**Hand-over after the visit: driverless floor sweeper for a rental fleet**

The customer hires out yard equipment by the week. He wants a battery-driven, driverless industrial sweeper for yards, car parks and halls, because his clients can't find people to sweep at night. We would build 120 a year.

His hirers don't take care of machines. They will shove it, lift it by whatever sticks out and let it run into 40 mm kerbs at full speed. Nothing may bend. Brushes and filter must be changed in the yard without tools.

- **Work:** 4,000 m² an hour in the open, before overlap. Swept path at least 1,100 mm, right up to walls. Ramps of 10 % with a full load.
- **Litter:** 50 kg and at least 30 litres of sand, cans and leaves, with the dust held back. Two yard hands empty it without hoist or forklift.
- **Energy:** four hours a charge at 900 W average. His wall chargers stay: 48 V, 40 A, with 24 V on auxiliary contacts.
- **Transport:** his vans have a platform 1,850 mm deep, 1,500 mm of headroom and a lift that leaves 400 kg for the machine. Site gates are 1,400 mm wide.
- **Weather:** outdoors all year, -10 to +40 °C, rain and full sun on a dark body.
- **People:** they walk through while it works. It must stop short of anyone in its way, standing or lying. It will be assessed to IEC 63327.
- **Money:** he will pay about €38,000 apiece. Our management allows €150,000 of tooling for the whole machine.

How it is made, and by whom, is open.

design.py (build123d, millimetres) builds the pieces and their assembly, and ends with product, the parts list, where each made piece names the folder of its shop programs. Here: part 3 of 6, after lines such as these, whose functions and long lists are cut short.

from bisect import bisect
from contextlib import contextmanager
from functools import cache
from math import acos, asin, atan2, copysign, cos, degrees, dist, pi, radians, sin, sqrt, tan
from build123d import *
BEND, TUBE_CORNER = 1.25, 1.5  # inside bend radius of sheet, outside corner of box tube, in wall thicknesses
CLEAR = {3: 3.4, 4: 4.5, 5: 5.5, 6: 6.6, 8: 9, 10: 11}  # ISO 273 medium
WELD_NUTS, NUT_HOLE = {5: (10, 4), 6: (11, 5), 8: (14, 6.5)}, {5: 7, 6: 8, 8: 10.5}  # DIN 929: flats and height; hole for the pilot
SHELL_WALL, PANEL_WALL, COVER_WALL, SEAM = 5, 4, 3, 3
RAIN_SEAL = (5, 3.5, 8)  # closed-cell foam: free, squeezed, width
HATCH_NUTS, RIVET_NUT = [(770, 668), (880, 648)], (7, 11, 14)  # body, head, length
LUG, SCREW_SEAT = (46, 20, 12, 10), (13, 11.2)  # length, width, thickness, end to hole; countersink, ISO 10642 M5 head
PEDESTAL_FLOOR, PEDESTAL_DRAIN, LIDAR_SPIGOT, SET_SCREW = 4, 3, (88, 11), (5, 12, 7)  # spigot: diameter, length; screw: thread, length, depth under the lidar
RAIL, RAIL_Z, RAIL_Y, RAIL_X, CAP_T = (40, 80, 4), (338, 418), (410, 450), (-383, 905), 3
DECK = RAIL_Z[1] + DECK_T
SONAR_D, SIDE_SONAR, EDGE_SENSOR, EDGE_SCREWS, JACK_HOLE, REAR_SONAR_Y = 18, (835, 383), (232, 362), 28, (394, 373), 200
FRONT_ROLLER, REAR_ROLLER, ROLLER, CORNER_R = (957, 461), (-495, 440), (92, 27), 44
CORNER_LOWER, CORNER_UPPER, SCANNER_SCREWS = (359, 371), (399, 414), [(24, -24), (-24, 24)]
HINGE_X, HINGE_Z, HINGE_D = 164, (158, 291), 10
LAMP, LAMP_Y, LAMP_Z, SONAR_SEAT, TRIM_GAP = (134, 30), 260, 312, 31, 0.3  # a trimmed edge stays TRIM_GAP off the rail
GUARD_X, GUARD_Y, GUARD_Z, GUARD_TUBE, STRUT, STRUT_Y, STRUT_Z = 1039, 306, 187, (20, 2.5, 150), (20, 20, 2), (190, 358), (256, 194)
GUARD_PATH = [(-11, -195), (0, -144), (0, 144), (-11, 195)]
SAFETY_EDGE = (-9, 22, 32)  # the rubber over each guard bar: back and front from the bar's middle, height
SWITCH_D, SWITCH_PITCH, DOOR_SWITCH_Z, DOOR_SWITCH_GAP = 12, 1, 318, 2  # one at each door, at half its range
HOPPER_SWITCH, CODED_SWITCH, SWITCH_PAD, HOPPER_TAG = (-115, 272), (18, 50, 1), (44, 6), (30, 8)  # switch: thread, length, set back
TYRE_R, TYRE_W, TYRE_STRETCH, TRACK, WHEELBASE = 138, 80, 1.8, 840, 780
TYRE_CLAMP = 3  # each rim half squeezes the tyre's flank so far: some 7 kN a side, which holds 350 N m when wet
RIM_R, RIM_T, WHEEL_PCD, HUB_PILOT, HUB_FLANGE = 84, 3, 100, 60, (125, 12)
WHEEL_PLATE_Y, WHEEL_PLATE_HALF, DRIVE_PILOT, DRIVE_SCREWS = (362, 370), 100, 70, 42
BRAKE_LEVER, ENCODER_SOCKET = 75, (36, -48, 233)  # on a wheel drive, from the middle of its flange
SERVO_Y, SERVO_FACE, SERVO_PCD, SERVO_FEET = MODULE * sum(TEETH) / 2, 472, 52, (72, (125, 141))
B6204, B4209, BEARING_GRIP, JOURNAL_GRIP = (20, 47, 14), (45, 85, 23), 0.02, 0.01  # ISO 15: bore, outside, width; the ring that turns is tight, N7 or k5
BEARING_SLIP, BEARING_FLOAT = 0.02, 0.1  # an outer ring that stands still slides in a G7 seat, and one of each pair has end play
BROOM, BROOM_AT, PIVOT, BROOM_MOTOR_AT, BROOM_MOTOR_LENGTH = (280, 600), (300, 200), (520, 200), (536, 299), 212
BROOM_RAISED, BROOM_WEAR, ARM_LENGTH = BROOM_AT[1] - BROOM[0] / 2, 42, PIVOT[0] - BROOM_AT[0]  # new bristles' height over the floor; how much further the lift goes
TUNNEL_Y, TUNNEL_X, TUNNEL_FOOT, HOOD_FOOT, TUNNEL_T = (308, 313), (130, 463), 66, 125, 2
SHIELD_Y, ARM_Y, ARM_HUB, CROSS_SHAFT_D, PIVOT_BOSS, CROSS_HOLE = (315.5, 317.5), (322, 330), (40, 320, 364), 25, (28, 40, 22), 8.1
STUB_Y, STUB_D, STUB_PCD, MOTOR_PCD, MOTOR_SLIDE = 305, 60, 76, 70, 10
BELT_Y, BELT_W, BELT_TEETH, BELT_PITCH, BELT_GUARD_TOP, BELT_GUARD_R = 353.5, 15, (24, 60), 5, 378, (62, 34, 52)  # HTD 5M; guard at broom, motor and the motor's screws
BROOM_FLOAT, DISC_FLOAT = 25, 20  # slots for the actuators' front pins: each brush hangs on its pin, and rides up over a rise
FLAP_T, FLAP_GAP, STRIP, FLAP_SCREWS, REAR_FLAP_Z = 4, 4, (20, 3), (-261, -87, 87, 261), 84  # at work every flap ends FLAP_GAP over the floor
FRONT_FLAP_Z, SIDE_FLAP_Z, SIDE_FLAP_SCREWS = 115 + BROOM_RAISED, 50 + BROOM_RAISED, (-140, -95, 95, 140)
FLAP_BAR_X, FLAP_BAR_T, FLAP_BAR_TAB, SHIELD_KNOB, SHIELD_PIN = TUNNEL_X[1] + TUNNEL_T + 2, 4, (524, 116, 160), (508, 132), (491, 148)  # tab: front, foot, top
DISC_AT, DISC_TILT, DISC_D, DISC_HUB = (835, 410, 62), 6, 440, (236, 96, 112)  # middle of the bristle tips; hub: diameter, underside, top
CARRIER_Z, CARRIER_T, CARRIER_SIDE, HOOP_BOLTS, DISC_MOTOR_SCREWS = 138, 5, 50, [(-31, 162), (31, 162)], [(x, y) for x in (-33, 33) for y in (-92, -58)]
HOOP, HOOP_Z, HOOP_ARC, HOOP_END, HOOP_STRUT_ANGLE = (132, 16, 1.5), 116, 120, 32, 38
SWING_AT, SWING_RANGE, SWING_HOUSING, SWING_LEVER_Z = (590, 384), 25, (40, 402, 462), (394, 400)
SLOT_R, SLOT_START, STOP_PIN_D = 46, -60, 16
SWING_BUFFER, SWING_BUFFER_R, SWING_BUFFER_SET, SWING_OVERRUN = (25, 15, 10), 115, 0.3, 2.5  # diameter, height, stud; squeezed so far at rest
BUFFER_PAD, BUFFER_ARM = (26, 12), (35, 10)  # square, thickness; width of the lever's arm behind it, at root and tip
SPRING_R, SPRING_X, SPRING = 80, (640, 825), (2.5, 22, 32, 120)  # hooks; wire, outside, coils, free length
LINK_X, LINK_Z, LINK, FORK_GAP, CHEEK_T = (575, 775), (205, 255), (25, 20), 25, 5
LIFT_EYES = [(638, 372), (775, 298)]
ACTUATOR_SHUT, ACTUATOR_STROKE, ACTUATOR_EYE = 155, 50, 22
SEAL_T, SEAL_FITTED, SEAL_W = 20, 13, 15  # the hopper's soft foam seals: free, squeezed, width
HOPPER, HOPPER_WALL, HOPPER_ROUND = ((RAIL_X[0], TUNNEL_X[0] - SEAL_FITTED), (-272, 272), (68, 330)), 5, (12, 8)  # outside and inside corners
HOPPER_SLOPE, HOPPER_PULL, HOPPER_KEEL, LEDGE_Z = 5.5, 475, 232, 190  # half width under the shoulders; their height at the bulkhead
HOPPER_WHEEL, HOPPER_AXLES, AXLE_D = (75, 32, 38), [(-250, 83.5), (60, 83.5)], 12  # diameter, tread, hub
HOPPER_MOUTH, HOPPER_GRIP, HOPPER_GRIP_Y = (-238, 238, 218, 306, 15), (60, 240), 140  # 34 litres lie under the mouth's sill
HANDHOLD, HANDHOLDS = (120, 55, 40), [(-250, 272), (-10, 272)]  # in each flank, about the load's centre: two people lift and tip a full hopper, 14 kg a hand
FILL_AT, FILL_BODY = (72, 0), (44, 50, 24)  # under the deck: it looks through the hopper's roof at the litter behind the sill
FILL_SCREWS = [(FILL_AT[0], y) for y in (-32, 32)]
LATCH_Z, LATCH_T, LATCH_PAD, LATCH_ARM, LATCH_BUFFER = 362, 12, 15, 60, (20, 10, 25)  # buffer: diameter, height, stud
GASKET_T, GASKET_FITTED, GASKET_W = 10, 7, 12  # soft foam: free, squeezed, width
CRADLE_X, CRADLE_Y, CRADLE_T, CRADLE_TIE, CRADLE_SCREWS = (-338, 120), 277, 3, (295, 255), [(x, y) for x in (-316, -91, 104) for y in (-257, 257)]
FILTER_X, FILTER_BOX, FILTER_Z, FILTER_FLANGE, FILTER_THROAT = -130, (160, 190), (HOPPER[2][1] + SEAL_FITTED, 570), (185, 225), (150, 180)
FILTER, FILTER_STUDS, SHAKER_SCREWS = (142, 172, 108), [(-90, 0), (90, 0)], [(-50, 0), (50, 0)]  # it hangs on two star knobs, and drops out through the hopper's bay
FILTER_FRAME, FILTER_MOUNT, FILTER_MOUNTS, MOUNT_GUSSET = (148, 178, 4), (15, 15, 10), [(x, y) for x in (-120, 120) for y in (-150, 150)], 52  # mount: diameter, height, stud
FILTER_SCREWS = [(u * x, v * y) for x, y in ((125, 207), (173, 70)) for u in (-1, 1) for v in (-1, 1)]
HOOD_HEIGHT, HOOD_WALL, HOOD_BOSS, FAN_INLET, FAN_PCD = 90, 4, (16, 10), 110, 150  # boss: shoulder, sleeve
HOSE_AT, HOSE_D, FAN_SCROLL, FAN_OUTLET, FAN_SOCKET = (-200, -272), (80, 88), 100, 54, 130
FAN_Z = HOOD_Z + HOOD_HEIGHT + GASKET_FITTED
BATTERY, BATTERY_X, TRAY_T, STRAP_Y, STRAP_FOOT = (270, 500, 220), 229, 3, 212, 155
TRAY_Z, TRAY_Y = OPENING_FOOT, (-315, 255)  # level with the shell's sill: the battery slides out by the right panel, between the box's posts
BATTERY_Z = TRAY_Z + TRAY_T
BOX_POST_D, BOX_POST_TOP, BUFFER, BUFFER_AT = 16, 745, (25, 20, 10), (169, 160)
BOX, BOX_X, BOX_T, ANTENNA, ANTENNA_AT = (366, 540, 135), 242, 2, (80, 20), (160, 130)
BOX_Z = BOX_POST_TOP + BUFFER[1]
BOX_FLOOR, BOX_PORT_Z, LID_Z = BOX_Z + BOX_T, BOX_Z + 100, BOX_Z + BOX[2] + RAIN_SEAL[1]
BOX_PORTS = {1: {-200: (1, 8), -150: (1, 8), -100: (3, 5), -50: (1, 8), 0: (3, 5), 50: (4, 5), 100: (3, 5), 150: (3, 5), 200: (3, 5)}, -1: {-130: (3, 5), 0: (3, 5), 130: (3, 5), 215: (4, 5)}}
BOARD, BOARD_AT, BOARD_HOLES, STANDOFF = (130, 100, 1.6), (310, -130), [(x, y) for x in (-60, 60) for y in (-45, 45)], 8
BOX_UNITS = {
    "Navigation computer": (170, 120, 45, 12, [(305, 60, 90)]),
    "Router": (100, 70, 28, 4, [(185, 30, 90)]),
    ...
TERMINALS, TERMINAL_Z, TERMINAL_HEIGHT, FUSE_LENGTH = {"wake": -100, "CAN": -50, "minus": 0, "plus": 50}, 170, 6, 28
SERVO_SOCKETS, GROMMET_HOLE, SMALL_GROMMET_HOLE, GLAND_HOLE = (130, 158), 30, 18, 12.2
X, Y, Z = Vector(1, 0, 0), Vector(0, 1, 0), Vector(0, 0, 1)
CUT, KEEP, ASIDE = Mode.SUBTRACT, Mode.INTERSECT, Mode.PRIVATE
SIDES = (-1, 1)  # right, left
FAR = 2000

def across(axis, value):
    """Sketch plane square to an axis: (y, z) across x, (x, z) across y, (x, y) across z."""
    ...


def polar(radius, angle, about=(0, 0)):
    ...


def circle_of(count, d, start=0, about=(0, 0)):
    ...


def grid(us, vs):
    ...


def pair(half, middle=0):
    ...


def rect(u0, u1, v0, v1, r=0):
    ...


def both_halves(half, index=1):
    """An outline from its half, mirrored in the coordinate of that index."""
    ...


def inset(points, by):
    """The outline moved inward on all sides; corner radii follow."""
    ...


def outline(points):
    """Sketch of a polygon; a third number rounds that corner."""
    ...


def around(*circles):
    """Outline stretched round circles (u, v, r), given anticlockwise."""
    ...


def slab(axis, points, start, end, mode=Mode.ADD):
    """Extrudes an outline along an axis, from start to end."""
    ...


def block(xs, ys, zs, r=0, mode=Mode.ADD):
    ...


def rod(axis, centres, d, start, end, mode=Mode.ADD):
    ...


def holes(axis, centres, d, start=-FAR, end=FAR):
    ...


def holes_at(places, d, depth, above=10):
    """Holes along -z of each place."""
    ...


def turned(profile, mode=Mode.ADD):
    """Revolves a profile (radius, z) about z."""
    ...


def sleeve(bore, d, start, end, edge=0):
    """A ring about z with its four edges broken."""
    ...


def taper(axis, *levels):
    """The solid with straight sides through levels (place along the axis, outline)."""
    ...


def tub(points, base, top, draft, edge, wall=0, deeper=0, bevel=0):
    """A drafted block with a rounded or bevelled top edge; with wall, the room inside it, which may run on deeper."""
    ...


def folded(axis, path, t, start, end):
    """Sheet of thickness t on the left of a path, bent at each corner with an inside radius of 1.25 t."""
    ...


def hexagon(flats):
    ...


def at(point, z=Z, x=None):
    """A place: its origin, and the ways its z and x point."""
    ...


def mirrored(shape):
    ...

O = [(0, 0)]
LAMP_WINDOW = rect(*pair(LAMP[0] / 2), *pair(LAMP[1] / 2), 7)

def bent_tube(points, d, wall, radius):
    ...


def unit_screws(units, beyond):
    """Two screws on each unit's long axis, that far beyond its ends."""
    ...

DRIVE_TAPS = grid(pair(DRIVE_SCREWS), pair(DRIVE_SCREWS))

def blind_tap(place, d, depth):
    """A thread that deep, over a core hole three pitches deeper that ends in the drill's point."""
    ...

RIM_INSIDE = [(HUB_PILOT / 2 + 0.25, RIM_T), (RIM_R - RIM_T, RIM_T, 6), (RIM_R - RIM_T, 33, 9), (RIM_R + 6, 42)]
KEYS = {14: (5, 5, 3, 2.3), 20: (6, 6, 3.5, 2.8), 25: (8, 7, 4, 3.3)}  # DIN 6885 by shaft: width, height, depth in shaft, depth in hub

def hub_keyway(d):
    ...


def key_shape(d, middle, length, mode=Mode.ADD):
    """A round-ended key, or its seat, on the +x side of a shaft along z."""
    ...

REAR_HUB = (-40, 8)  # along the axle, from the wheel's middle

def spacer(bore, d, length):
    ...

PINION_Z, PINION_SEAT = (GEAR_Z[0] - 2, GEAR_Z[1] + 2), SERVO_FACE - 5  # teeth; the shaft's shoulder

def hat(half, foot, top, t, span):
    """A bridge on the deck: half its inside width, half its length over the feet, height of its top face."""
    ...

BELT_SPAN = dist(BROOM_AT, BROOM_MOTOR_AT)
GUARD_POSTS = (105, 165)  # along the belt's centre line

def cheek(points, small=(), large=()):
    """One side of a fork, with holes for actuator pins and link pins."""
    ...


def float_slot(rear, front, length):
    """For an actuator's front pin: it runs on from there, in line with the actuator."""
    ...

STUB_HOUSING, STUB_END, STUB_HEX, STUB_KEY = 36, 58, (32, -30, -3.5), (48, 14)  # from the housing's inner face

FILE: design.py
def make_stub_housing():
    seat, width, top, r = (B6204[1] + BEARING_SLIP) / 2, B6204[2], STUB_HOUSING, STUB_D / 2
    face, step = ARM_Y[1] - STUB_Y, top - width - BEARING_FLOAT
    with BuildPart() as part:
        turned([(r - 1, 0), (r, 1), (r, face), (46, face), (46, face + 8), (r, face + 8), (r, top), (seat + 0.5, top), (seat, top - 0.5), (seat, step), (20, step), (20, width), (seat, width), (seat, 0.5), (seat + 0.5, 0)])
        holes("z", circle_of(3, STUB_PCD), CLEAR[6])
    return part.part


def make_broom_stub():
    (flats, tip, root), r = STUB_HEX, (B6204[0] + JOURNAL_GRIP) / 2
    with BuildPart() as part:
        turned([(0, root), (STUB_D / 2 - 1, root), (STUB_D / 2 - 1, -1), (13.5, -1), (13.5, 0), (r, 0), (r, STUB_END - 1), (9.5, STUB_END - 0.5), (0, STUB_END - 0.5)])  # anti-wrap disc and journal
        slab("z", hexagon(flats), tip, root)
        key_shape(20, *STUB_KEY, CUT)
        blind_tap(at((0, 0, STUB_END - 0.5)), 6, 15)
    return part.part


def make_stub_spacer():
    return spacer(20.2, 27, STUB_HOUSING - 2 * B6204[2])


def make_stub_collar():
    return spacer(20.2, 27, STUB_END - STUB_HOUSING)


def belt_guard_form(wall=0, deeper=0):
    large, small, foot = BELT_GUARD_R
    with BuildPart() as part:
        add(tub(around((0, 0, large), (BELT_SPAN, 0, small)), 0, BELT_GUARD_TOP - ARM_Y[1], 4, 9, wall, deeper))
        add(tub(rect(*pair(foot, BELT_SPAN), *pair(foot), foot), 0, 13, 4, 5, wall, deeper))
    return part.part


def make_belt_guard():  # the drive arm closes its rim all round
    with BuildPart() as part:
        add(belt_guard_form())
        add(belt_guard_form(COVER_WALL), mode=CUT)
        split(bisect_by=across("z", TRIM_GAP))
        holes("z", [(u, 0) for u in GUARD_POSTS], CLEAR[6])
    return part.part


def flap(length, hang, thick, screws, slits=()):
    """Hangs that far along -y from its row of screws."""
    with BuildPart() as part:
        block(pair(length / 2), (-hang, STRIP[0] / 2), (0, thick), 3)
        holes("z", [(u, 0) for u in screws], 5.8)
        for u in slits:
            block(pair(0.75, u), (-FAR, -25), (0, thick), 0.75, CUT)
    return part.part


def make_front_flap():  # slit into fingers, so that only those over a can or a stone give way
    return flap(BROOM[1], FRONT_FLAP_Z - BROOM_RAISED - FLAP_GAP, FLAP_T, FLAP_SCREWS, range(-225, 226, 75))


def make_rear_flap():
    return flap(BROOM[1], REAR_FLAP_Z - FLAP_GAP, FLAP_T, FLAP_SCREWS)


def make_cross_strip():
    return flap(BROOM[1], STRIP[0] / 2, STRIP[1], FLAP_SCREWS)


SIDE_FLAP_LENGTH = 2 * (TUNNEL_X[1] + TUNNEL_T - BROOM_AT[0])


def make_side_flap():
    return flap(SIDE_FLAP_LENGTH, SIDE_FLAP_Z - BROOM_RAISED - FLAP_GAP, FLAP_T, SIDE_FLAP_SCREWS)


def make_side_strip():  # tapped
    with BuildPart() as part:
        block(pair(SIDE_FLAP_LENGTH / 2), pair(STRIP[0] / 2), (0, FLAP_BAR_T), 3)
        holes("z", [(u, 0) for u in SIDE_FLAP_SCREWS], 5)
    return part.part


# ---------------------------------------------------------------- disc brush units, drawn raised
def disc_place(side):
    """z up the brush's axis from the bristle tips, y outboard."""
    return Pos(DISC_AT[0], side * DISC_AT[1], DISC_AT[2]) * Rot(0, DISC_TILT, 0) * Rot(0, 0, 90 - 90 * side)


def make_swing_housing():
    with BuildPart() as part:
        sleeve(PIVOT_BOSS[0], *SWING_HOUSING, 0.5)
    return part.part


SWING_CLIP_Z = SWING_HOUSING[2] + 3.5  # over the bush's flange and a washer


def make_swing_shaft():
    r, foot, journal, clip, groove = FORK_GAP / 2 - 0.02, LINK_Z[1] + 20, SWING_LEVER_Z[1], SWING_CLIP_Z, CLIPS[25][0] / 2
    with BuildPart() as part:
        turned([(0, foot), (FORK_GAP / 2, foot), (FORK_GAP / 2, journal), (r, journal + 1), (r, clip - 0.1), (groove, clip - 0.1), (groove, clip + 1.2), (r, clip + 1.2), (r, clip + 4), (r - 1, clip + 5), (0, clip + 5)])  # groove: DIN 471
    return part.part


BUFFER_SEAT = RAIL_Y[0] - SWING_AT[1] + SWING_BUFFER_SET - SWING_BUFFER[1]  # the pad's face, outboard of the swing's axis


def make_buffer_pad():
    size, thick = BUFFER_PAD
    with BuildPart() as part:
        block(pair(size / 2), pair(size / 2), (-thick, 0), 4)
        holes("z", O, 6)
    return part.part

def make_swing_lever():  # it leans forward, clear of the broom's drive
    hook, faces = SPRING_X[0] - SWING_AT[0], pair((SWING_LEVER_Z[1] - SWING_LEVER_Z[0]) / 2)
    root, tip, edge = SLOT_R / 2, SWING_BUFFER_R + BUFFER_PAD[0] / 2 + 3, BUFFER_SEAT - BUFFER_PAD[1]
    with BuildPart() as part:
        slab("z", around((0, 0, 22), (hook - 10, -SPRING_R, 12), (*polar(SLOT_R, SLOT_START + SWING_RANGE), 17)), *faces)
        block((hook, FAR), (-FAR, 15 - SPRING_R), faces, mode=CUT)  # room for the spring
        block((hook - 10, hook + 9), pair(7.9, -SPRING_R), faces, 3)  # eye for its hook
        slab("z", [(root, edge - BUFFER_ARM[0]), (tip, edge - BUFFER_ARM[1], 3), (tip, edge, 3), (root, edge)], *faces)  # arm for the buffer
        holes("z", O, FORK_GAP + 0.2)
        holes("z", [(hook - 1.4, -SPRING_R)], 6.5)
        with BuildSketch():  # its ends are the swing's stops
            SlotArc(CenterArc((0, 0), SLOT_R, SLOT_START - SWING_OVERRUN, SWING_OVERRUN + SWING_RANGE), STOP_PIN_D + 0.6)
        extrude(amount=10, both=True, mode=CUT)
    return part.part


def make_knuckle_cheek():
    (x, z), rear = LIFT_EYES[0], LINK_X[0] - 15
    with BuildPart() as part:
        cheek([(rear, LINK_Z[0] - 15, 12), (rear + 32, LINK_Z[0] - 15, 12), (606, 320, 15), (x + 14, z + 1, 9), (x + 2, z + 14, 9), (rear + 17, z + 14, 5), (rear + 17, 288, 20), (rear, 266, 12)], LIFT_EYES[:1], [(LINK_X[0], z) for z in LINK_Z])
    return part.part


CARRIER_HALF = 55


def make_carrier_cheek():
    x, top = LIFT_EYES[1]
    with BuildPart() as part:
        cheek([(x - 14, LINK_Z[0] - 14, 10), (x + 28, LINK_Z[0] - 14, 3), (x + 28, top - 3, 10), (x + 2, top + 11, 10), (x - 14, top + 11, 10)], large=[(LINK_X[1], z) for z in LINK_Z])
        float_slot(*LIFT_EYES, DISC_FLOAT)
        add(Pos(0, -DISC_AT[1]) * disc_place(1) * block(pair(CARRIER_HALF), pair(20), (CARRIER_Z - 0.1, CARRIER_Z + CARRIER_T + 0.1), mode=ASIDE), mode=CUT)
    return part.part


def make_lift_link():  # bright flat bar, h11: with its bushes' flanges it leaves 1 mm in the forks
    height, thick = LINK
    with BuildPart() as part:
        slab("y", rect(LINK_X[0] - height / 2, LINK_X[1] + height / 2, *pair(height / 2)), *pair(thick / 2))
        holes("y", [(x, 0) for x in LINK_X], 16)
    return part.part


FORK_WIDTH = FORK_GAP + 2 * CHEEK_T
CLIPS = {6: (5.7, 0.7), 12: (11.5, 1), 25: (23.9, 1.2)}  # DIN 471 by shaft: groove, ring thickness
CLIP_LUGS = {6: (2.7, 1.3, 1.2, 2.4, 1.5), 12: (3.3, 1.8, 1.7, 3.4, 3.3), 25: (4.4, 3, 2, 4.4, 4)}  # lug, back, eye, lug width, gap
CLIP_SEAT = FORK_WIDTH + 0.8


def headed_pin(d):
    """Head on z = 0, shank down to a circlip groove."""
    r, (groove, t) = d / 2 - 0.02, CLIPS[d]
    with BuildPart() as part:
        turned([(0, 3), (d / 2 + 2, 3), (d / 2 + 2.5, 2.5), (d / 2 + 2.5, 0), (r, 0), (r, -CLIP_SEAT), (groove / 2, -CLIP_SEAT), (groove / 2, -CLIP_SEAT - t - 0.1), (r, -CLIP_SEAT - t - 0.1), (r, -CLIP_SEAT - 3.2), (r - 0.8, -CLIP_SEAT - 4), (0, -CLIP_SEAT - 4)])
    return part.part


def make_link_pin():
    return headed_pin(12)


def make_actuator_pin():
    return headed_pin(6)


def make_disc_carrier():
    with BuildPart() as part:
        folded("x", [(-108, CARRIER_Z), (CARRIER_SIDE, CARRIER_Z), (CARRIER_SIDE, CARRIER_Z + 38)], CARRIER_T, *pair(CARRIER_HALF - 10))
        block(pair(CARRIER_HALF), (-108, 20), (CARRIER_Z, CARRIER_Z + CARRIER_T), 5)
        holes("z", O, 24)
        holes("z", DISC_MOTOR_SCREWS, CLEAR[6])
        holes("y", HOOP_BOLTS, NUT_HOLE[8])
    return part.part


BRUSH_PCD, BRUSH_PIN_Z = 66, 129


def make_brush_flange():
    low = DISC_HUB[2]
    with BuildPart() as part:
        turned([(7.5, low), (42, low), (42, low + 6), (15, low + 6), (15, CARRIER_Z - 3), (14, CARRIER_Z - 2), (8, CARRIER_Z - 2), (7.5, CARRIER_Z - 2.5)])
        holes("z", circle_of(3, BRUSH_PCD, 30), 6)  # for the pegs that drive the brush
        holes("x", [(0, BRUSH_PIN_Z)], 5)
    return part.part


def make_hoop_bracket():
    with BuildPart() as part:
        folded("x", [(CARRIER_SIDE, CARRIER_Z + 38), (CARRIER_SIDE, CARRIER_Z + 2), (CARRIER_SIDE + 16, CARRIER_Z - 14)], 3, -34, 34)
        slab("y", rect(-46, 46, CARRIER_Z + 10, CARRIER_Z + 38, 4), CARRIER_SIDE, CARRIER_SIDE + 3)
        holes("y", HOOP_BOLTS, CLEAR[8])
    return part.part


def make_hoop_strut():
    """Stands on a radius of the brush, from the bracket's face to the top of the hoop."""
    start, seat = (CARRIER_SIDE + 3 + 2 * sin(radians(HOOP_STRUT_ANGLE))) / cos(radians(HOOP_STRUT_ANGLE)), HOOP_Z + HOOP[1] / 2
    with BuildPart() as part:
        slab("y", [(start, 172), (start, 158), (start + 6, 160, 4), (HOOP[0] - 7, seat), (HOOP[0] + 5, seat), (start + 6, 172, 4)], -2, 2)
    return part.part


HOOP_PATH = [Vector(HOOP[0], -HOOP_END), Vector(*polar(HOOP[0] / cos(radians(HOOP_ARC / 2)), HOOP_ARC / 2)), Vector(*polar(HOOP_END, HOOP_ARC + 90, polar(HOOP[0], HOOP_ARC)))]


def make_hoop():
    return bent_tube(HOOP_PATH, *HOOP[1:], HOOP[0])


SPRING_FITTED = SPRING_X[1] - SPRING_X[0]


def make_swing_spring():  # the room that its coils and hooks take when fitted
    with BuildPart() as part:
        sleeve(SPRING[1] - 2 * SPRING[0], SPRING[1], 0, SPRING_FITTED)
    return part.part


# ---------------------------------------------------------------- hopper and filter
HOPPER_TOP = rect(FILTER_X - FILTER_THROAT[0] + 80, FILTER_X + FILTER_THROAT[0] - 5, *pair(FILTER_THROAT[1] - 5), 15)  # its rear edge meets the seal only once it is clear under it
THROAT = rect(*pair(FILTER_THROAT[0]), *pair(FILTER_THROAT[1]), 5)
FLANGE = rect(*pair(FILTER_FLANGE[0]), *pair(FILTER_FLANGE[1]))


LEDGE = at((TUNNEL_X[0], 0, LEDGE_Z), (-sin(radians(HOPPER_SLOPE)), 0, cos(radians(HOPPER_SLOPE))))  # the plane that the hopper slides on
AXLE_END, GRIP_BOLTS = HOPPER_KEEL + HOPPER_WHEEL[2] + 1, [(y, HOPPER_GRIP[1]) for middle in pair(HOPPER_GRIP_Y) for y in pair(HOPPER_GRIP[0], middle)]
TAG_SCREW = at((HOPPER_SWITCH[0], HOPPER[1][0], HOPPER_SWITCH[1]), -Y)


def hopper_form(wall=0):
    length, height, depth = HANDHOLD
    handhold = tub(rect(*pair(length / 2), *pair(height / 2), 18), 0, depth, 2, HOPPER_ROUND[1], -wall)
    with BuildPart() as part:
        block(*((a + wall, b - wall) for a, b in HOPPER))
        for side in SIDES:
            keel = side * (HOPPER_KEEL - wall)
            add(LEDGE * slab("x", [(keel, -FAR), (keel, wall, HOPPER_ROUND[1] + wall), (side * FAR, wall), (side * FAR, -FAR)], -FAR, FAR, ASIDE), mode=CUT)
            add([at((x, side * HOPPER[1][1], z), Y * -side) * handhold for x, z in HANDHOLDS], mode=CUT)
        sharp = lambda edge: len({tuple(round(v, 3) + 0.0 for v in face.normal_at(edge @ 0.5)) for face in part.faces() if edge in face.edges()}) > 1
        fillet(part.edges().filter_by(sharp), HOPPER_ROUND[0] - wall)
    return part.part


def make_hopper():
    with BuildPart() as part:
        add(hopper_form())
        add(hopper_form(HOPPER_WALL), mode=CUT)
        slab("x", rect(*HOPPER_MOUTH), HOPPER[0][1] - HOPPER_ROUND[0], FAR, CUT)
        slab("z", HOPPER_TOP, HOPPER[2][1] - 10, FAR, CUT)
        holes("x", GRIP_BOLTS, CLEAR[8], -FAR, 0)
        holes("y", HOPPER_AXLES, AXLE_D - 0.1)
        add(TAG_SCREW * turned([(0, 0), (SCREW_SEAT[1] / 2, 0), (CLEAR[5] / 2, (CLEAR[5] - SCREW_SEAT[1]) / 2), (CLEAR[5] / 2, -HOPPER_WALL), (0, -HOPPER_WALL)], ASIDE), mode=CUT)
    return part.part


def make_hopper_axle():  # bright bar, h9
    with BuildPart() as part:
        rod("y", O, AXLE_D, *pair(AXLE_END + 5))
        chamfer(part.edges().filter_by(GeomType.CIRCLE), 1)
    return part.part


def hopper_rail(side):
    """Hangs from the deck, and is tied to the bulkhead. Drawn on the left, with the windows of that side."""
    (rear, front), y, t, top, leg = CRADLE_X, CRADLE_Y, CRADLE_T, RAIL_Z[1] - CRADLE_T, 12
    start, end, tie = rear - TUNNEL_X[0], front - TUNNEL_X[0], TUNNEL_X[0] - CRADLE_T
    with BuildPart() as ledge:
        folded("x", [(y, leg), (y, 0), (y - 36, 0)], t, start, end)
        slab("z", [(start, y - 12), (start, y - 36), (start + 40, y - 36)], -t, 0, CUT)  # leads the hopper in
    foot = [(p.X, p.Z) for u in (start, end) for p in [(LEDGE * Pos(u, 0, leg)).position]]
    with BuildPart() as part:
        add(LEDGE * ledge.part)
        slab("y", [*foot, (front, foot[1][1] + leg), (front, top - leg), (rear, top - leg)], y, y + t)
        folded("x", [(y - 34, top), (y, top), (y, top - leg)], t, rear, front)
        folded("z", [(tie, TUNNEL_Y[0] - 3), (tie, y + t), (front, y + t)], t, *pair(25, CRADLE_TIE[1]))
        slab("y", rect(*pair(60, HOSE_AT[0]), 300, 500, 25), -FAR, FAR, CUT)  # the fan's air leaves here
        slab("y", rect(*pair(60, side * (40 - BRAKE_LEVER)), 280, 390, 25), -FAR, FAR, CUT)  # a hand reaches the brake's release lever, which points forward on the right
        holes("z", CRADLE_SCREWS, 7.5, top)
        holes("x", [CRADLE_TIE], NUT_HOLE[6], tie)
        if side < 0:
            holes("y", [HOPPER_SWITCH], HOPPER_TAG[0])
    return part.part


def make_left_hopper_rail():
    return hopper_rail(1)


def make_right_hopper_rail():
    return mirrored(hopper_rail(-1))


def make_switch_pad():
    with BuildPart() as part:
        sleeve(CODED_SWITCH[0], SWITCH_PAD[0], 0, SWITCH_PAD[1])  # tapped M18x1
    return part.part


def make_latch_pad():
    with BuildPart() as part:
        block((-46, 18), pair(20), (-LATCH_PAD, 0), 8)
        holes("z", O, 6)
    return part.part


def make_hopper_latch():
    """The knob clamps it flat on its pad. The buffer that presses the hopper home is set to the hopper's moulded length."""
    with BuildPart() as part:
        slab("z", around((-34, 0, 14), (LATCH_ARM, 0, 20)), 0, LATCH_T)
        holes("z", O, CLEAR[6])
        holes("z", [(LATCH_ARM, 0)], 6)
    return part.part


def frame_plate(outer, inner, thick):
    slab("z", outer, 0, thick)
    slab("z", inner, 0, thick, CUT)


def make_mouth_gasket():
    with BuildPart() as part:
        frame_plate(inset(rect(*HOPPER_MOUTH), -SEAL_W), rect(*HOPPER_MOUTH), SEAL_T)
    return part.part


def make_top_gasket():
    with BuildPart() as part:
        frame_plate(inset(THROAT, -SEAL_W), THROAT, SEAL_T)
    return part.part


def make_filter_wall():
    x, y = FILTER_BOX
    with BuildPart() as part:
        folded("z", [(2 - x, -y), (x, -y), (x, y)], 2, FILTER_Z[0] + 4, FILTER_Z[1] - 4)
    return part.part


def make_filter_foot():
    with BuildPart() as part:
        frame_plate(rect(*pair(FILTER_BOX[0] + 6), *pair(FILTER_BOX[1] + 6), 5), THROAT, 4)
    return part.part


FRAME_RIM = rect(*pair(FILTER_FRAME[0]), *pair(FILTER_FRAME[1]), GASKET_W + 3)


def filter_window(x, y, bridge=0):
    """An opening that reaches to x and y on one side of the bridge, its corners cut short round the rubber mounts."""
    slant = FILTER_FRAME[0] + FILTER_FRAME[1] - 2 * GASKET_W - MOUNT_GUSSET
    return both_halves([(x, bridge, 8), (x, slant - x, 8), (slant - y, y, 8)], 0)


def make_filter_flange():
    with BuildPart() as part:
        frame_plate([(x, y, 8) for x, y, _ in FLANGE], both_halves(filter_window(FILTER_FRAME[0] - GASKET_W, FILTER_FRAME[1] - GASKET_W)[1:-1]), 4)
        holes("z", FILTER_SCREWS, HOOD_BOSS[1] + 0.2)
        holes("z", FILTER_MOUNTS, CLEAR[4])
    return part.part


def make_filter_frame():
    """Hangs under the flange on rubber, with the filter drawn up against it. The bridge between its windows carries the shaker."""
    with BuildPart() as part:
        slab("z", FRAME_RIM, 0, FILTER_FRAME[2])
        for side in SIDES:
            slab("z", [(x, side * y, r) for x, y, r in filter_window(FILTER[0] - 12, FILTER[1] - 12, 25)], 0, FILTER_FRAME[2], CUT)
        holes("z", FILTER_MOUNTS, CLEAR[4])
        holes("z", SHAKER_SCREWS, 6)
    return part.part


def make_frame_gasket():  # squeezed by a quarter between frame and flange
    with BuildPart() as part:
        frame_plate(FRAME_RIM, inset(FRAME_RIM, GASKET_W), SEAL_T)
    return part.part


def make_hood_boss():
    """Its shoulder sets the foam's squeeze, and its sleeve takes the screw's load past the plastic."""
    shoulder, neck = (d / 2 for d in HOOD_BOSS)
    half = GASKET_FITTED / 2
    with BuildPart() as part:
        turned(both_halves([(0, half + HOOD_WALL), (neck, half + HOOD_WALL), (neck, half), (shoulder, half)]))
        holes("z", O, 6)
    return part.part


HOOD_PLAN = rect(*pair(FILTER_THROAT[0] + 3), *pair(FILTER_THROAT[1] + 3), 35)


def make_hood_gasket():
    with BuildPart() as part:
        frame_plate(inset(HOOD_PLAN, HOOD_WALL - GASKET_W), inset(HOOD_PLAN, HOOD_WALL), GASKET_T)
    return part.part


def hood_form(wall=0):
    return tub(HOOD_PLAN, 0, HOOD_HEIGHT, 5, 20, wall)


def make_filter_hood():
    with BuildPart() as part:
        add(hood_form())
        slab("z", FLANGE, 0, HOOD_WALL)
        add(hood_form(HOOD_WALL), mode=CUT)
        holes("z", O, FAN_INLET)
        holes("z", circle_of(4, FAN_PCD, 45), 7.5)
        holes("z", FILTER_SCREWS, HOOD_BOSS[1] + 2)
        holes("z", [SHAKER_PORT], GLAND_HOLE)
    return part.part


SHAKER_PORT = (100, 130)


def make_fan_gasket():
    with BuildPart() as part:
        sleeve(FAN_INLET, FAN_INLET + 2 * GASKET_W, 0, GASKET_T)
    return part.part


def make_hose_spigot():
    with BuildPart() as part:
        sleeve(HOSE_D[0] - 4, HOSE_D[0], 0, 40)
    return part.part


# ---------------------------------------------------------------- battery mount and electronics box
TRAY_HALF = BATTERY[0] / 2 + 1 + TRAY_T


def make_battery_stand():
    with BuildPart() as part:
        folded("x", [(24, DECK), (24, TRAY_Z), (-18, TRAY_Z)], TRAY_T, *pair(STRAP_FOOT + 13))
        slab("y", rect(*pair(STRAP_FOOT - 45), 0, TRAY_Z - 35, 15), -FAR, FAR, CUT)
        holes("z", [(x, 0) for x in pair(STRAP_FOOT)], NUT_HOLE[6])
    return part.part


def make_battery_tray():
    with BuildPart() as part:
        folded("y", both_halves([(-TRAY_HALF, TRAY_Z + 24), (-TRAY_HALF, TRAY_Z)], 0), TRAY_T, *TRAY_Y)
        block(pair(90), pair(STRAP_Y - 30), (0, FAR), 30, CUT)
    return part.part


PAD_TOP = DECK + TRAY_T + BATTERY[2] + 0.8 * FLAP_T  # with the feet at the deck's height; the pad is squeezed by a fifth


def make_strap_pad():
    with BuildPart() as part:
        block(pair(BATTERY[0] / 2 - 10), pair(16), (-FLAP_T, 0), 3)
    return part.part


def make_battery_strap():
    end, top = BATTERY[1] / 2 - STRAP_Y + 1, PAD_TOP
    with BuildPart() as part:
        hat(TRAY_HALF + 0.5, STRAP_FOOT + 11, top + 2, 2, pair(18))
        folded("x", [(18, top), (end, top), (end, top - 26)], 2, *pair(40))  # holds the battery endwise
        holes("z", [(x, 0) for x in pair(STRAP_FOOT)], 7.5)
    return part.part


LID_SCREWS = [(x, BOX_Z + BOX[2] - 14) for x in pair(110, BOX_X)]
BUFFERS = grid(pair(BUFFER_AT[0], BOX_X), pair(BUFFER_AT[1]))
BOARD_POSTS = [(BOARD_AT[0] + u, BOARD_AT[1] + v) for u, v in BOARD_HOLES]


def make_electronics_box():
    (x0, x1), top = pair(BOX[0] / 2, BOX_X), BOX_Z + BOX[2]
    with BuildPart() as part:
        folded("y", [(x0, top), (x0, BOX_Z), (x1, BOX_Z), (x1, top)], BOX_T, *pair(BOX[1] / 2 - BOX_T))
        for way, ports in BOX_PORTS.items():
            holes("x", [(y, BOX_PORT_Z) for y in ports], GROMMET_HOLE, BOX_X, way * FAR)
        holes("z", BUFFERS, CLEAR[6])
        holes("z", unit_screws(BOX_UNITS, -15), CLEAR[5])
        holes("z", BOARD_POSTS, 4.2)
    return part.part


def make_box_end():  # TIG-welded tight all round
    (x0, x1), top, r = pair(BOX[0] / 2, BOX_X), BOX_Z + BOX[2], (BEND + 1) * BOX_T
    with BuildPart() as part:
        slab("y", [(x0, BOX_Z, r), (x1, BOX_Z, r), (x1, top), (x0, top)], *pair(BOX_T / 2))
        holes("y", LID_SCREWS, 6.4)
    return part.part


def make_lid_gasket():
    rim = rect(*pair(BOX[0] / 2 + 3), *pair(BOX[1] / 2), 2)
    with BuildPart() as part:
        frame_plate(rim, inset(rim, GASKET_W), RAIN_SEAL[0])
    return part.part


def make_box_lid():
    y = BOX[1] / 2
    with BuildPart() as part:
        folded("x", [(-y, LID_Z - 29), (-y, LID_Z), (y, LID_Z), (y, LID_Z - 29)], BOX_T, *pair(BOX[0] / 2 + 5, BOX_X))
        holes("y", LID_SCREWS, CLEAR[6])
    return part.part


def make_controller_board():
    with BuildPart() as part:
        block(pair(BOARD[0] / 2), pair(BOARD[1] / 2), (0, BOARD[2]))
        holes("z", BOARD_HOLES, 3.2)
    return part.part


# ---------------------------------------------------------------- bought parts
HEADS = {  # head diameter or flats, head height, socket
    "ISO4762": {3: (5.5, 3, 2.5), 6: (10, 6, 5), 8: (13, 8, 6)},
    "ISO7380": {4: (7.6, 2.2, 2.5), 5: (9.5, 2.75, 3), 6: (10.5, 3.3, 4)},
    "ISO10642": {5: (11.2, 3.1, 3)},
    "ISO4017": {8: (13, 5.3, 0), 10: (16, 6.4, 0)},
    "TAPPING": {4.2: (8, 3.4, 2.5)},
}


def make_screw(standard, d, length):
    head, height, socket = HEADS[standard][d]
    r, point = head / 2, (3.3, 0.4) if standard == "TAPPING" else (0.5, d / 2 - 0.5)
    with BuildPart() as part:
        turned([(0, -length), (point[1], -length), (d / 2, point[0] - length), (d / 2, 0), (0, 0)])
        if standard == "ISO4017":
            slab("z", hexagon(head), 0, height)
        elif standard == "ISO10642":
            turned([(0, -height), (d / 2, -height), (r, 0), (0, 0)])
            slab("z", hexagon(socket), -1.9, 0, CUT)
        else:
            crown = [(r, 0.9 * height), (0.9 * r, height)] if standard == "ISO4762" else [(r, 0.15 * height), (0.9 * r, 0.4 * height), (0.45 * r, height)]
            turned([(0, 0), (r, 0), *crown, (0, height)])
            slab("z", hexagon(socket), 0.45 * height, height, CUT)
    return part.part


def make_set_screw():
    d, length, _ = SET_SCREW
    with BuildPart() as part:
        turned([(0, -length), (d / 2 - 0.6, -length), (d / 2, 0.6 - length), (d / 2, 0), (0, 0)])
        slab("z", hexagon(d / 2), -3, 0, CUT)
    return part.part


def make_lock_nut(d):
    flats, height, whole = {4: (7, 3.2, 5), 6: (10, 5.2, 7), 8: (13, 6.8, 9.2), 16: (24, 14.8, 19.6), 20: (30, 18, 24)}[d]
    with BuildPart() as part:
        slab("z", hexagon(flats), 0, height)
        turned([(0, height), (0.47 * flats, height), (0.4 * flats, whole), (0, whole)])
        holes("z", O, d)
    return part.part


def ring(bore, d, length, edge=0):
    with BuildPart() as part:
        sleeve(bore, d, 0, length, edge)
    return part.part


def make_washer(d):
    return ring(*{16: (17, 30, 3), 20: (21, 37, 3)}[d])


def make_dowel(d, length):
    with BuildPart() as part:
        rod("z", O, d, 0, length)
        chamfer(part.edges().filter_by(GeomType.CIRCLE), 0.5)
    return part.part


def make_nut(d, flats, height, pilot=0):
    with BuildPart() as part:
        slab("z", hexagon(flats), 0, height)
        if pilot:
            rod("z", O, pilot - 0.1, -0.7, 0)
        holes("z", O, d)
    return part.part


def make_gland():
    with BuildPart() as part:
        turned([(3.3, -8), (6, -8), (6, 5.5), (8.4, 5.5), (8.4, 16), (6, 22), (3.3, 22)])
        slab("z", hexagon(15), 0, 3.5)
        holes("z", O, 6.6)
    return part.part


def make_buffer():
    d, height, stud = BUFFER
    with BuildPart() as part:
        rod("z", O, d, 0, height)
        rod("z", O, 6, -stud, height + stud)
    return part.part


def race(bore, d, width, play=0):
    """Where a bearing's two rings part: the row of balls is a ridge on the inner one."""
    r, top = bore / 2 + 0.16 * (d - bore) + play, bore / 2 + 0.38 * (d - bore) + play
    low, high = pair(width / 4 + play, width / 2)
    return [(r, 0), (r, low), (top, low), (top, high), (r, high), (r, width)]


def bearing_ring(r, edge, width, parting):
    with BuildPart() as part:
        turned([(r + edge, width), (r, width - 0.5), (r, 0.5), (r + edge, 0), *parting])
    return part.part


def make_bearing_inner(bore, d, width):
    return bearing_ring(bore / 2, 0.5, width, race(bore, d, width))


def make_bearing_outer(bore, d, width):
    return bearing_ring(d / 2, -0.5, width, race(bore, d, width, 0.05))


# Plain bushes are sold 0.1 to 0.2 over their seats' size, and drawn as pressed in
def make_bush(bore, d, length, flange, t):
    with BuildPart() as part:
        turned([(bore / 2 + 0.02, t), (flange / 2, t), (flange / 2, 0), (d / 2, 0), (d / 2, t + 0.8 - length), (d / 2 - 0.4, t - length), (bore / 2 + 0.02, t - length)])
    return part.part


def make_circlip(d):
    (groove, t), (lug, back, eye, wide, gap) = CLIPS[d], CLIP_LUGS[d]
    inner, aside = groove / 2, (gap + wide) / 2
    with BuildPart() as part:
        with BuildSketch() as flat:
            with Locations((0, 0.2 * back)):
                Circle(inner + 0.8 * back)
            with Locations(*((u, -0.6 * inner) for u in pair(aside))):
                Rectangle(wide, inner + lug, align=(Align.CENTER, Align.MAX))
            Circle(inner + lug, mode=KEEP)
            Circle(inner, mode=CUT)
            Rectangle(gap, inner + 2 * lug, align=(Align.CENTER, Align.MAX), mode=CUT)
            fillet(flat.vertices(), 0.15 * back)
            with Locations(*((u, -sqrt((inner + lug - eye) ** 2 - aside**2)) for u in pair(aside))):
                Circle(eye / 2, mode=CUT)  # for the pliers
        extrude(amount=t)
    return part.part


def make_key(d, length):
    width, height, *_ = KEYS[d]
    with BuildPart() as part:
        with BuildSketch():
            SlotOverall(length, width)
        extrude(amount=height)
        chamfer(part.faces().filter_by(Plane.XY).edges(), 0.3)
    return part.part


def key_place(d, middle):
    return at((d / 2 - KEYS[d][2], 0, middle), X, Z)


def make_shoulder_screw(d, length, thread, reach, head):
    with BuildPart() as part:
        turned([(0, -reach), (thread / 2, -reach), (thread / 2, 0), (d / 2, 0), (d / 2, length), (head / 2, length), (head / 2, length + head / 2 - 1), (0, length + head / 2 - 1)])
        slab("z", hexagon(d / 2), length + 3, FAR, CUT)
    return part.part


def make_clinch_nut():
    with BuildPart() as part:
        turned([(2.5, -0.9), (3.2, -0.9), (3.2, 0), (4.35, 0), (4.35, 2), (2.5, 2)])
    return part.part


def make_rivet_nut():
    body, head, length = RIVET_NUT
    with BuildPart() as part:
        turned([(2.5, -length), (body / 2, -length), (body / 2, 0), (head / 2, 0), (head / 2, RAIN_SEAL[1]), (2.7, RAIN_SEAL[1]), (2.7, -SHELL_WALL - 1), (2.5, -SHELL_WALL - 1)])
    return part.part


GUARD_POST = BELT_GUARD_TOP - COVER_WALL - ARM_Y[1]


def make_guard_standoff():
    with BuildPart() as part:
        slab("z", hexagon(10), 0, GUARD_POST)
        rod("z", O, 6, -7, 0)
        holes("z", O, 6, GUARD_POST - 12)
    return part.part


def cable_seats(count):
    return circle_of(count, 12) if count > 1 else O


def make_grommet(panel, hole, bore, count=1):  # the slit of a split one is left out
    r = hole / 2
    with BuildPart() as part:
        turned([(0, 2.2), (r + 3.5, 2.2, 0.9), (r + 3.5, 0, 0.9), (r, 0), (r, -panel), (r + 1.2, -panel), (r - 0.5, -panel - 4), (0, -panel - 4)])
        holes("z", cable_seats(count), bore)
    return part.part


def make_tyre():
    half, knee = TYRE_W / 2, RIM_INSIDE[2][1] - RIM_T * tan(radians(22.5))
    groove = [(TYRE_R - deep, middle + v) for middle in (23, 8) for deep, v in ((0, 2), (3, 1), (3, -1), (0, -2))]
    with BuildPart() as part:
        turned(both_halves([(RIM_R - TYRE_STRETCH, knee - TYRE_STRETCH + TYRE_CLAMP, 6), (RIM_R + half - knee - TYRE_CLAMP, half), (TYRE_R, half, 13), *groove]))
    return part.part


def make_corner_roller():
    r, half = ROLLER[0] / 2, ROLLER[1] / 2
    with BuildPart() as part:
        turned(both_halves([(6.1, half), (14, half), (15, half - 1), (r, half - 1, 12)]))
    return part.part


def make_corner_scanner():
    with BuildPart() as part:
        block(pair(32), pair(32), (0, 22), 12)
        turned([(0, 22), (29, 22), (29, 44, 2), (0, 44)])
        holes("z", SCANNER_SCREWS, CLEAR[4])
        holes("z", SCANNER_SCREWS, 9, 3, 22)
        holes("z", O, 14, 0, 3)
    return part.part


def make_sonar():
    with BuildPart() as part:
        turned([(0, -24), (SONAR_D / 2 - 0.1, -24), (SONAR_D / 2 - 0.1, 0), (14, 0), (12, 2.5), (8, 2.5), (8, 1.5), (0, 1.5)])
    return part.part


def make_edge_sensor():
    with BuildPart() as part:
        block(pair(EDGE_SCREWS + 8), pair(14), (-14, 0), 6)
        rod("z", O, SONAR_D - 0.6, 0, RAIL[0] + 1)
        holes("z", O, 10, RAIL[0] - 1)
        holes("z", [(u, 0) for u in pair(EDGE_SCREWS)], 5, -13, 0)
    return part.part


def make_lamp():
    with BuildPart() as part:
        slab("z", inset(LAMP_WINDOW, 0.2), -22, 0)
        add(taper("z", (0, inset(LAMP_WINDOW, -4)), (3, inset(LAMP_WINDOW, -1))))
    return part.part


def make_safety_edge():  # the contact strips in its nose are left out
    (back, front, height), r, points = SAFETY_EDGE, GUARD_TUBE[0] / 2, [Vector(*p) for p in GUARD_PATH]
    groove, ends = [(back, r), (r, r, r), (r, -r, r), (back, -r)], tube_ends(Pos(), points)
    with BuildPart() as part:
        with BuildLine() as path:
            FilletPolyline(*points, radius=GUARD_TUBE[2])
        sweep(ends[0] * outline([*both_halves([(back, -height / 2, 3), (front, -height / 2, height / 2)]), *groove]), path=path.wire())
        cap = rect(back - 0.5, front + 0.5, *pair(height / 2 + 1), 7)
        add([end * tub(cap, -10, 10, 0, 3) for end in ends])
        add([end * slab("z", [(back - 1, r), *groove[1:3], (back - 1, -r)], -10, 5, ASIDE) for end in ends], mode=CUT)
    return part.part


def make_tube_plug(d, wall):
    r, bore = d / 2, d / 2 - wall
    with BuildPart() as part:
        turned([(0, -10), (bore - 0.5, -10), (bore + 0.3, -8), (bore + 0.3, 0), (r, 0), (r, 3, 2), (0, 3)])
    return part.part


def make_antenna():
    with BuildPart() as part:
        turned([(0, 0), (ANTENNA[0] / 2, 0), (ANTENNA[0] / 2, ANTENNA[1], 6), (0, ANTENNA[1])])
    return part.part


def hinge_half(way):
    """Half a barrel about z with its flag, which lies on y = -HINGE_D / 2."""
    r = HINGE_D / 2
    turned([(0, 0), (r, 0), (r, way * 25, 3), (0, way * 25)])
    block((0, way * 15), (-r, 2 - r), (way * 1, way * 21))


def make_hinge_pin_half(side):
    with BuildPart() as part:
        hinge_half(-1)
        rod("z", O, 6, 0, 18)
    return part.part if side > 0 else mirrored(part.part)


def make_hinge_socket_half(side):
    with BuildPart() as part:
        hinge_half(1)
        holes("z", O, 6.15, 0, 19)
    return part.part if side > 0 else mirrored(part.part)


def make_star_knob(stud):
    with BuildPart() as part:
        turned([(0, -stud), (3, -stud), (3, 0), (6, 0), (6, 10), (16, 10), (16, 20, 3), (0, 21)])
        holes("z", circle_of(7, 36), 9.6, 9)
    return part.part


def make_wheel_drive():
    """Flange on y = 0, shaft toward +y; motor, brake and encoder stand on the bevel box."""
    with BuildPart() as part:
        slab("y", rect(-55, 55, -55, 62, 10), -80, 0)
        rod("y", O, DRIVE_PILOT, 0, 15)
        rod("z", [(0, -41)], 76, 62, 185)
        rod("z", [(0, -41)], 80, 185, 222)
        rod("x", [(-41, 205)], 8, -BRAKE_LEVER, 0)  # the brake's release lever
        rod("z", [(0, -41)], 56, 222, 245)
        rod("x", [(-25, 205)], 16, 0, 46)
        rod("x", [ENCODER_SOCKET[1:]], 12, 0, ENCODER_SOCKET[0])
        holes("y", O, 30.1, -60)
        holes("y", O, 40.1, -60, -49.95)
        holes("y", DRIVE_TAPS, 8, -16, 0)
    return part.part


def make_wheel_shaft():
    """Along z from the wheel's middle, with its key."""
    (low, high), start = REAR_HUB, WHEEL_PLATE_Y[0] - 60 - TRACK / 2
    with BuildPart() as part:
        turned([(0, start), (20, start), (20, start + 10), (15, start + 10), (15, low), (12.49, low), (12.49, high - 1), (8, high - 1), (8, high + 24), (7, high + 25), (0, high + 25)])
        key_shape(25, (low + high) / 2, 32)
    return part.part


def make_steering_servo():
    with BuildPart() as part:
        turned([(0, -3), (20, -3), (20, 0), (31, 0), (31, 75), (0, 75)])
        block(pair(30), pair(30), (75, 175), 7)
        rod("z", O, 52, 175, 198)
        rod("x", [(0, 130), (0, 158)], 16, -42, 0)
        holes("z", O, 14.1, -FAR, 30)
        holes("z", O, 20.1, 19.95, 30)
        holes("z", circle_of(4, SERVO_PCD, 45), 5, 0, 10)
    return part.part


def keyed_shaft(start, end):
    with BuildPart() as part:
        rod("z", O, 13.98, start, end)
        key_shape(14, end - copysign(11, end - start), 16)
        holes("z", O, 6, end, end - copysign(16, end - start))
    return part.part

def make_servo_shaft():
    with BuildPart() as part:
        add(keyed_shaft(SERVO_FACE + 20, PINION_Z[0] + 0.5))
        rod("z", O, 20, SERVO_FACE + 20, SERVO_FACE + 30)
        rod("z", O, 17, PINION_SEAT, SERVO_FACE - 3.5)
    return part.part


def make_broom_motor():
    end = -BROOM_MOTOR_LENGTH
    with BuildPart() as part:
        turned([(0, 0), (43, 0), (43, -12), (40, -12), (40, end + 34), (36, end + 34), (36, end + 12, 5), (11, end + 12), (11, end), (0, end)])
        holes("z", O, 14.1, -40)
        holes("z", circle_of(4, MOTOR_PCD, 45), 6, -11, 0)
    return part.part


MOTOR_SHAFT, PULLEY_HUB = STUB_Y + STUB_END - ARM_Y[0] - 0.5, (27, STUB_END - STUB_HOUSING)  # diameter, length


def make_broom_motor_shaft():
    with BuildPart() as part:
        add(keyed_shaft(-40, MOTOR_SHAFT))
        rod("z", O, 17, 0.5, STUB_Y + STUB_END - PULLEY_HUB[1] - ARM_Y[0])
    return part.part


def pulley_radius(teeth):
    """Over the teeth; the belt's cords lie 0.57 further out."""
    return BELT_PITCH * teeth / (2 * pi) - 0.57


def make_pulley(teeth, bore, flanged=False):
    """For an HTD 5M belt about z = 0."""
    r, end = pulley_radius(teeth), STUB_Y + STUB_END - BELT_Y
    with BuildPart() as part:
        rod("z", O, 2 * r, -end, end)
        holes("z", circle_of(teeth, 2 * r - 1.2), 3.1)
        for side in SIDES if flanged else ():
            rod("z", O, 2 * r + 6, side * (end - 1), side * end)
        rod("z", O, PULLEY_HUB[0], end - PULLEY_HUB[1], end)
        holes("z", O, bore)
        hub_keyway(bore)
    return part.part


def make_belt():  # without its teeth
    loop = lambda grow: around((0, 0, pulley_radius(BELT_TEETH[1]) + grow), (BELT_SPAN, 0, pulley_radius(BELT_TEETH[0]) + grow))
    with BuildPart() as part:
        slab("z", loop(1.7), *pair(BELT_W / 2))
        slab("z", loop(0), *pair(BELT_W / 2), CUT)
    return part.part


COLLAR_SCREW = at((17.5, 5, 7.5), Y)


def make_clamping_collar():
    with BuildPart() as part:
        sleeve(CROSS_SHAFT_D, 45, 0, 15, 0.5)
        block((0, FAR), pair(0.8), (0, 15), mode=CUT)
        for d, depth in ((11, 0), (CLEAR[6], 5), (6, 25)):
            holes_at([COLLAR_SCREW], d, depth, 20)
    return part.part


def make_detent_pin():
    length = ARM_HUB[0] + 8.5
    with BuildPart() as part:
        turned([(0, -length), (3, -length), (3.98, 1 - length), (3.98, 0), (6, 0), (6, 2.5), (0, 2.5)])
        block(pair(2), pair(4), (2.5, 11.5))
        with Locations(at((0, 0, 20), Y)):
            Torus(11.6, 0.9)
        with Locations((3.15, 0, -ARM_HUB[0] - 1.5)):  # sprung ball
            Sphere(1.5)
    return part.part


def make_broom():
    """Eight rows of bristles on a core with hexagon sockets. Their ends run ahead, and gather litter to the middle."""
    r, half = BROOM[0] / 2, BROOM[1] / 2
    with BuildPart() as part:
        rows = lambda twist: [p for k in range(8) for a in [45 * k + twist] for p in (polar(48, a - 12), polar(r, a - 8), polar(r, a + 8), polar(48, a + 12))]
        add(taper("z", *((half * k / 2, rows(-12 * abs(k))) for k in range(-2, 3))))
        for side in SIDES:
            slab("z", hexagon(STUB_HEX[0] + 0.2), side * (STUB_Y + STUB_HEX[1] - 2), side * FAR, CUT)
    return part.part


def make_disc_brush():  # the tufts are one fluted cone
    (d, low, high), tufts = DISC_HUB, 96
    fluted = lambda r, depth: [polar(r - depth * (k % 2), 180 * k / tufts) for k in range(2 * tufts)]
    with BuildPart() as part:
        add(taper("z", (0, fluted(DISC_D / 2, 14)), (low, fluted(d / 2 - 5, 14 * (d - 10) / DISC_D))))
        turned([(0, 0), (DISC_D / 2 - 55, 0), (d / 2 - 35, low), (0, low)], CUT)
        turned([(0, low), (d / 2, low), (d / 2, high - 5, 3), (d / 2 - 25, high), (0, high)])
        holes("z", O + circle_of(3, BRUSH_PCD, 30), CLEAR[6])
    return part.part


def make_disc_motor():
    low = CARRIER_Z + CARRIER_T
    with BuildPart() as part:
        block(pair(43), (-104, 36), (low, low + 36), 14)
        rod("z", [(0, -70)], 58, low + 36, low + 125)
        slab("z", hexagon(24), low + 36, low + 48)
        rod("z", [(0, -70)], 14, low + 125, low + 135)
        holes("z", O, 15.1, 0, low + 28)
        holes("z", DISC_MOTOR_SCREWS, 6, 0, low + 14)
    return part.part


def make_disc_shaft():
    with BuildPart() as part:
        rod("z", O, 14.98, DISC_HUB[2] + 1, CARRIER_Z + CARRIER_T + 28)
        holes("x", [(0, BRUSH_PIN_Z)], 5)
        holes("z", O, 6, 0, BRUSH_PIN_Z - 3)
    return part.part


def make_actuator():
    """Rear pin along y at the origin, rod toward +z, motor at -x."""
    eye = ACTUATOR_EYE / 2
    with BuildPart() as part:
        slab("y", [(-10, -10, 9), (10, -10, 9), (10, 16), (-10, 16)], -eye, eye)
        block((-58, 20), pair(20), (16, 44), 19)
        rod("z", O, 32, 44, ACTUATOR_SHUT - 25)
        rod("z", [(-38, 0)], 34, 44, 100)
        holes("z", O, ACTUATOR_EYE + 0.2, 42)
        holes("y", O, 6.1)
    return part.part


def make_actuator_rod():
    """Front pin at the origin."""
    with BuildPart() as part:
        rod("z", O, ACTUATOR_EYE, 44 - ACTUATOR_SHUT, 9)
        holes("y", O, 6.1)
    return part.part


def make_filter():  # a third of its pleats are drawn, and its seal as squeezed
    x, y, depth = FILTER
    folds = [(-y + 4 + (y - 4) * k / 19, -13 - 95 * (k % 2)) for k in range(39)]
    with BuildPart() as part:
        block(pair(x), pair(y), (-depth, 0), 4)
        block(pair(x - 4), pair(y - 4), (-depth, -4), mode=CUT)
        block(pair(x - 12), pair(y - 12), (-depth, 0), mode=CUT)
        slab("x", [*folds, *((u, v + 8) for u, v in reversed(folds))], *pair(x - 2))
        block(pair(x - 2), pair(12), (-depth, 0))
        holes("z", FILTER_STUDS, 10)
        holes("z", SHAKER_SCREWS, 12, -8)
    return part.part


def make_filter_mount():
    d, height, stud = FILTER_MOUNT
    with BuildPart() as part:
        turned([(2, 0), (d / 2, 0), (d / 2, height), (2, height), (2, height + stud), (0, height + stud), (0, 5), (2, 5)])
    return part.part


def make_weld_stud():
    with BuildPart() as part:
        turned([(0, 0), (4, 0), (4, 119), (3, 120), (0, 120)])
    return part.part


def make_star_nut():
    with BuildPart() as part:
        turned([(4, 0), (7, 0), (7, 13), (20, 13), (20, 25, 3), (0, 26), (0, 14), (4, 14)])
        holes("z", circle_of(7, 45), 12, 12)
    return part.part


def make_hopper_wheel():
    d, tread, hub = HOPPER_WHEEL
    with BuildPart() as part:
        turned(both_halves([(AXLE_D / 2 + 0.1, hub / 2), (15, hub / 2), (15, 2), (26, 2), (26, tread / 2), (d / 2, tread / 2, 6)]))
    return part.part


def make_axle_cap():
    with BuildPart() as part:
        turned([(AXLE_D / 2, 0), (11.5, 0), (11.5, 8.5, 7), (0, 8.5), (0, 7), (AXLE_D / 2, 7)])
    return part.part


def make_stop_buffer(d, height, stud):
    with BuildPart() as part:
        turned([(0, 0), (d / 2, 0, 2), (d / 2, height), (3, height), (3, height + stud), (0, height + stud)])
    return part.part


def make_safety_switch():
    """Its sensing face and front nut stand on z = 0."""
    with BuildPart() as part:
        rod("z", O, SWITCH_D, -45, 0)
        slab("z", hexagon(17), 0, 2)
    return part.part


def make_coded_switch():
    d, length, _ = CODED_SWITCH
    with BuildPart() as part:
        turned([(0, -length), (d / 2, -length), (d / 2, -0.5), (d / 2 - 0.5, 0), (0, 0)])
    return part.part


def make_fill_sensor():
    length, width, height = FILL_BODY
    with BuildPart() as part:
        add(tub(rect(*pair(length / 2), *pair(width / 2), 8), 0, height, 2, 4))
        block(pair(10), pair(FILL_SCREWS[1][1] + 7), (0, 3), 5)
        holes("z", [(0, y) for _, y in FILL_SCREWS], 4.8)
    return part.part


def make_shaker():
    with BuildPart() as part:
        block(pair(59), pair(22), (0, 3), 5)
        block(pair(25), pair(15), (3, 15))
        rod("x", [(0, 28)], 46, -40, 40)
        holes("z", SHAKER_SCREWS, CLEAR[6])
    return part.part


def make_fan():
    x, end, top, feet = HOSE_AT[0] - FILTER_X, -150, FAN_SCROLL, circle_of(4, FAN_PCD, 45)
    with BuildPart() as part:
        turned([(0, 0), (115, 0, 8), (115, top, 8), (48, top), (48, top + 66, 8), (0, top + 66)])
        rod("y", [(x, FAN_OUTLET)], HOSE_D[0], end, 0)
        rod("z", feet, 14, -GASKET_FITTED, 0)
        turned([(0, 0), (FAN_INLET / 2, 0), (FAN_INLET / 2, 14), (111, 14), (111, top - 4), (6.05, top - 4), (6.05, top + 46), (0, top + 46)], CUT)
        holes("y", [(x, FAN_OUTLET)], HOSE_D[0] - 4, end, 0)
        holes("z", feet, 6, -GASKET_FITTED, 7)
    return part.part


def make_fan_wheel():
    back = FAN_SCROLL - 12
    with BuildPart() as part:
        turned([(0, back), (95, back), (95, back + 3), (6, back + 3), (6, FAN_SCROLL + 46), (0, FAN_SCROLL + 46)])
        for k in range(9):
            slab("z", [polar(50, 40 * k), polar(94, 40 * k + 30), polar(94, 40 * k + 32), polar(50, 40 * k + 4)], 20, back)
    return part.part


HOSE_PATH = [Vector(HOSE_AT[0], -125, FAN_Z + FAN_OUTLET), Vector(*HOSE_AT, FAN_Z + FAN_OUTLET), Vector(*HOSE_AT, DECK + 10)]


def make_hose():
    return bent_tube(HOSE_PATH, HOSE_D[1], (HOSE_D[1] - HOSE_D[0]) / 2, 115)


def make_hose_clip():
    with BuildPart() as part:
        sleeve(HOSE_D[1], HOSE_D[1] + 1.6, -5, 5)
        rod("y", [(HOSE_D[1] / 2 + 5, 0)], 9.5, -11, 11)
    return part.part


def make_hopper_handle():
    half = HOPPER_GRIP[0]
    with BuildPart() as part:
        slab("y", both_halves([(half + 10, 45, 22), (half + 10, 0), (half - 10, 0), (half - 10, 31, 10)], 0), -11, 11)
        holes("z", [(u, 0) for u in pair(half)], 8, 0, 17)
    return part.part


TERMINAL_FACE, FUSED = BATTERY[0] / 2 + TERMINAL_HEIGHT, [(TERMINALS["plus"], TERMINAL_Z)]


def terminal(name):
    return at((BATTERY_X + TERMINAL_FACE, TERMINALS[name], BATTERY_Z + TERMINAL_Z), X)


def make_terminal_fuse():
    with BuildPart() as part:
        turned([(0, -11), (4, -11), (4, 0), (11, 0), (11, FUSE_LENGTH, 2), (0, FUSE_LENGTH)])
        slab("z", hexagon(24), 0, 10)
    return part.part
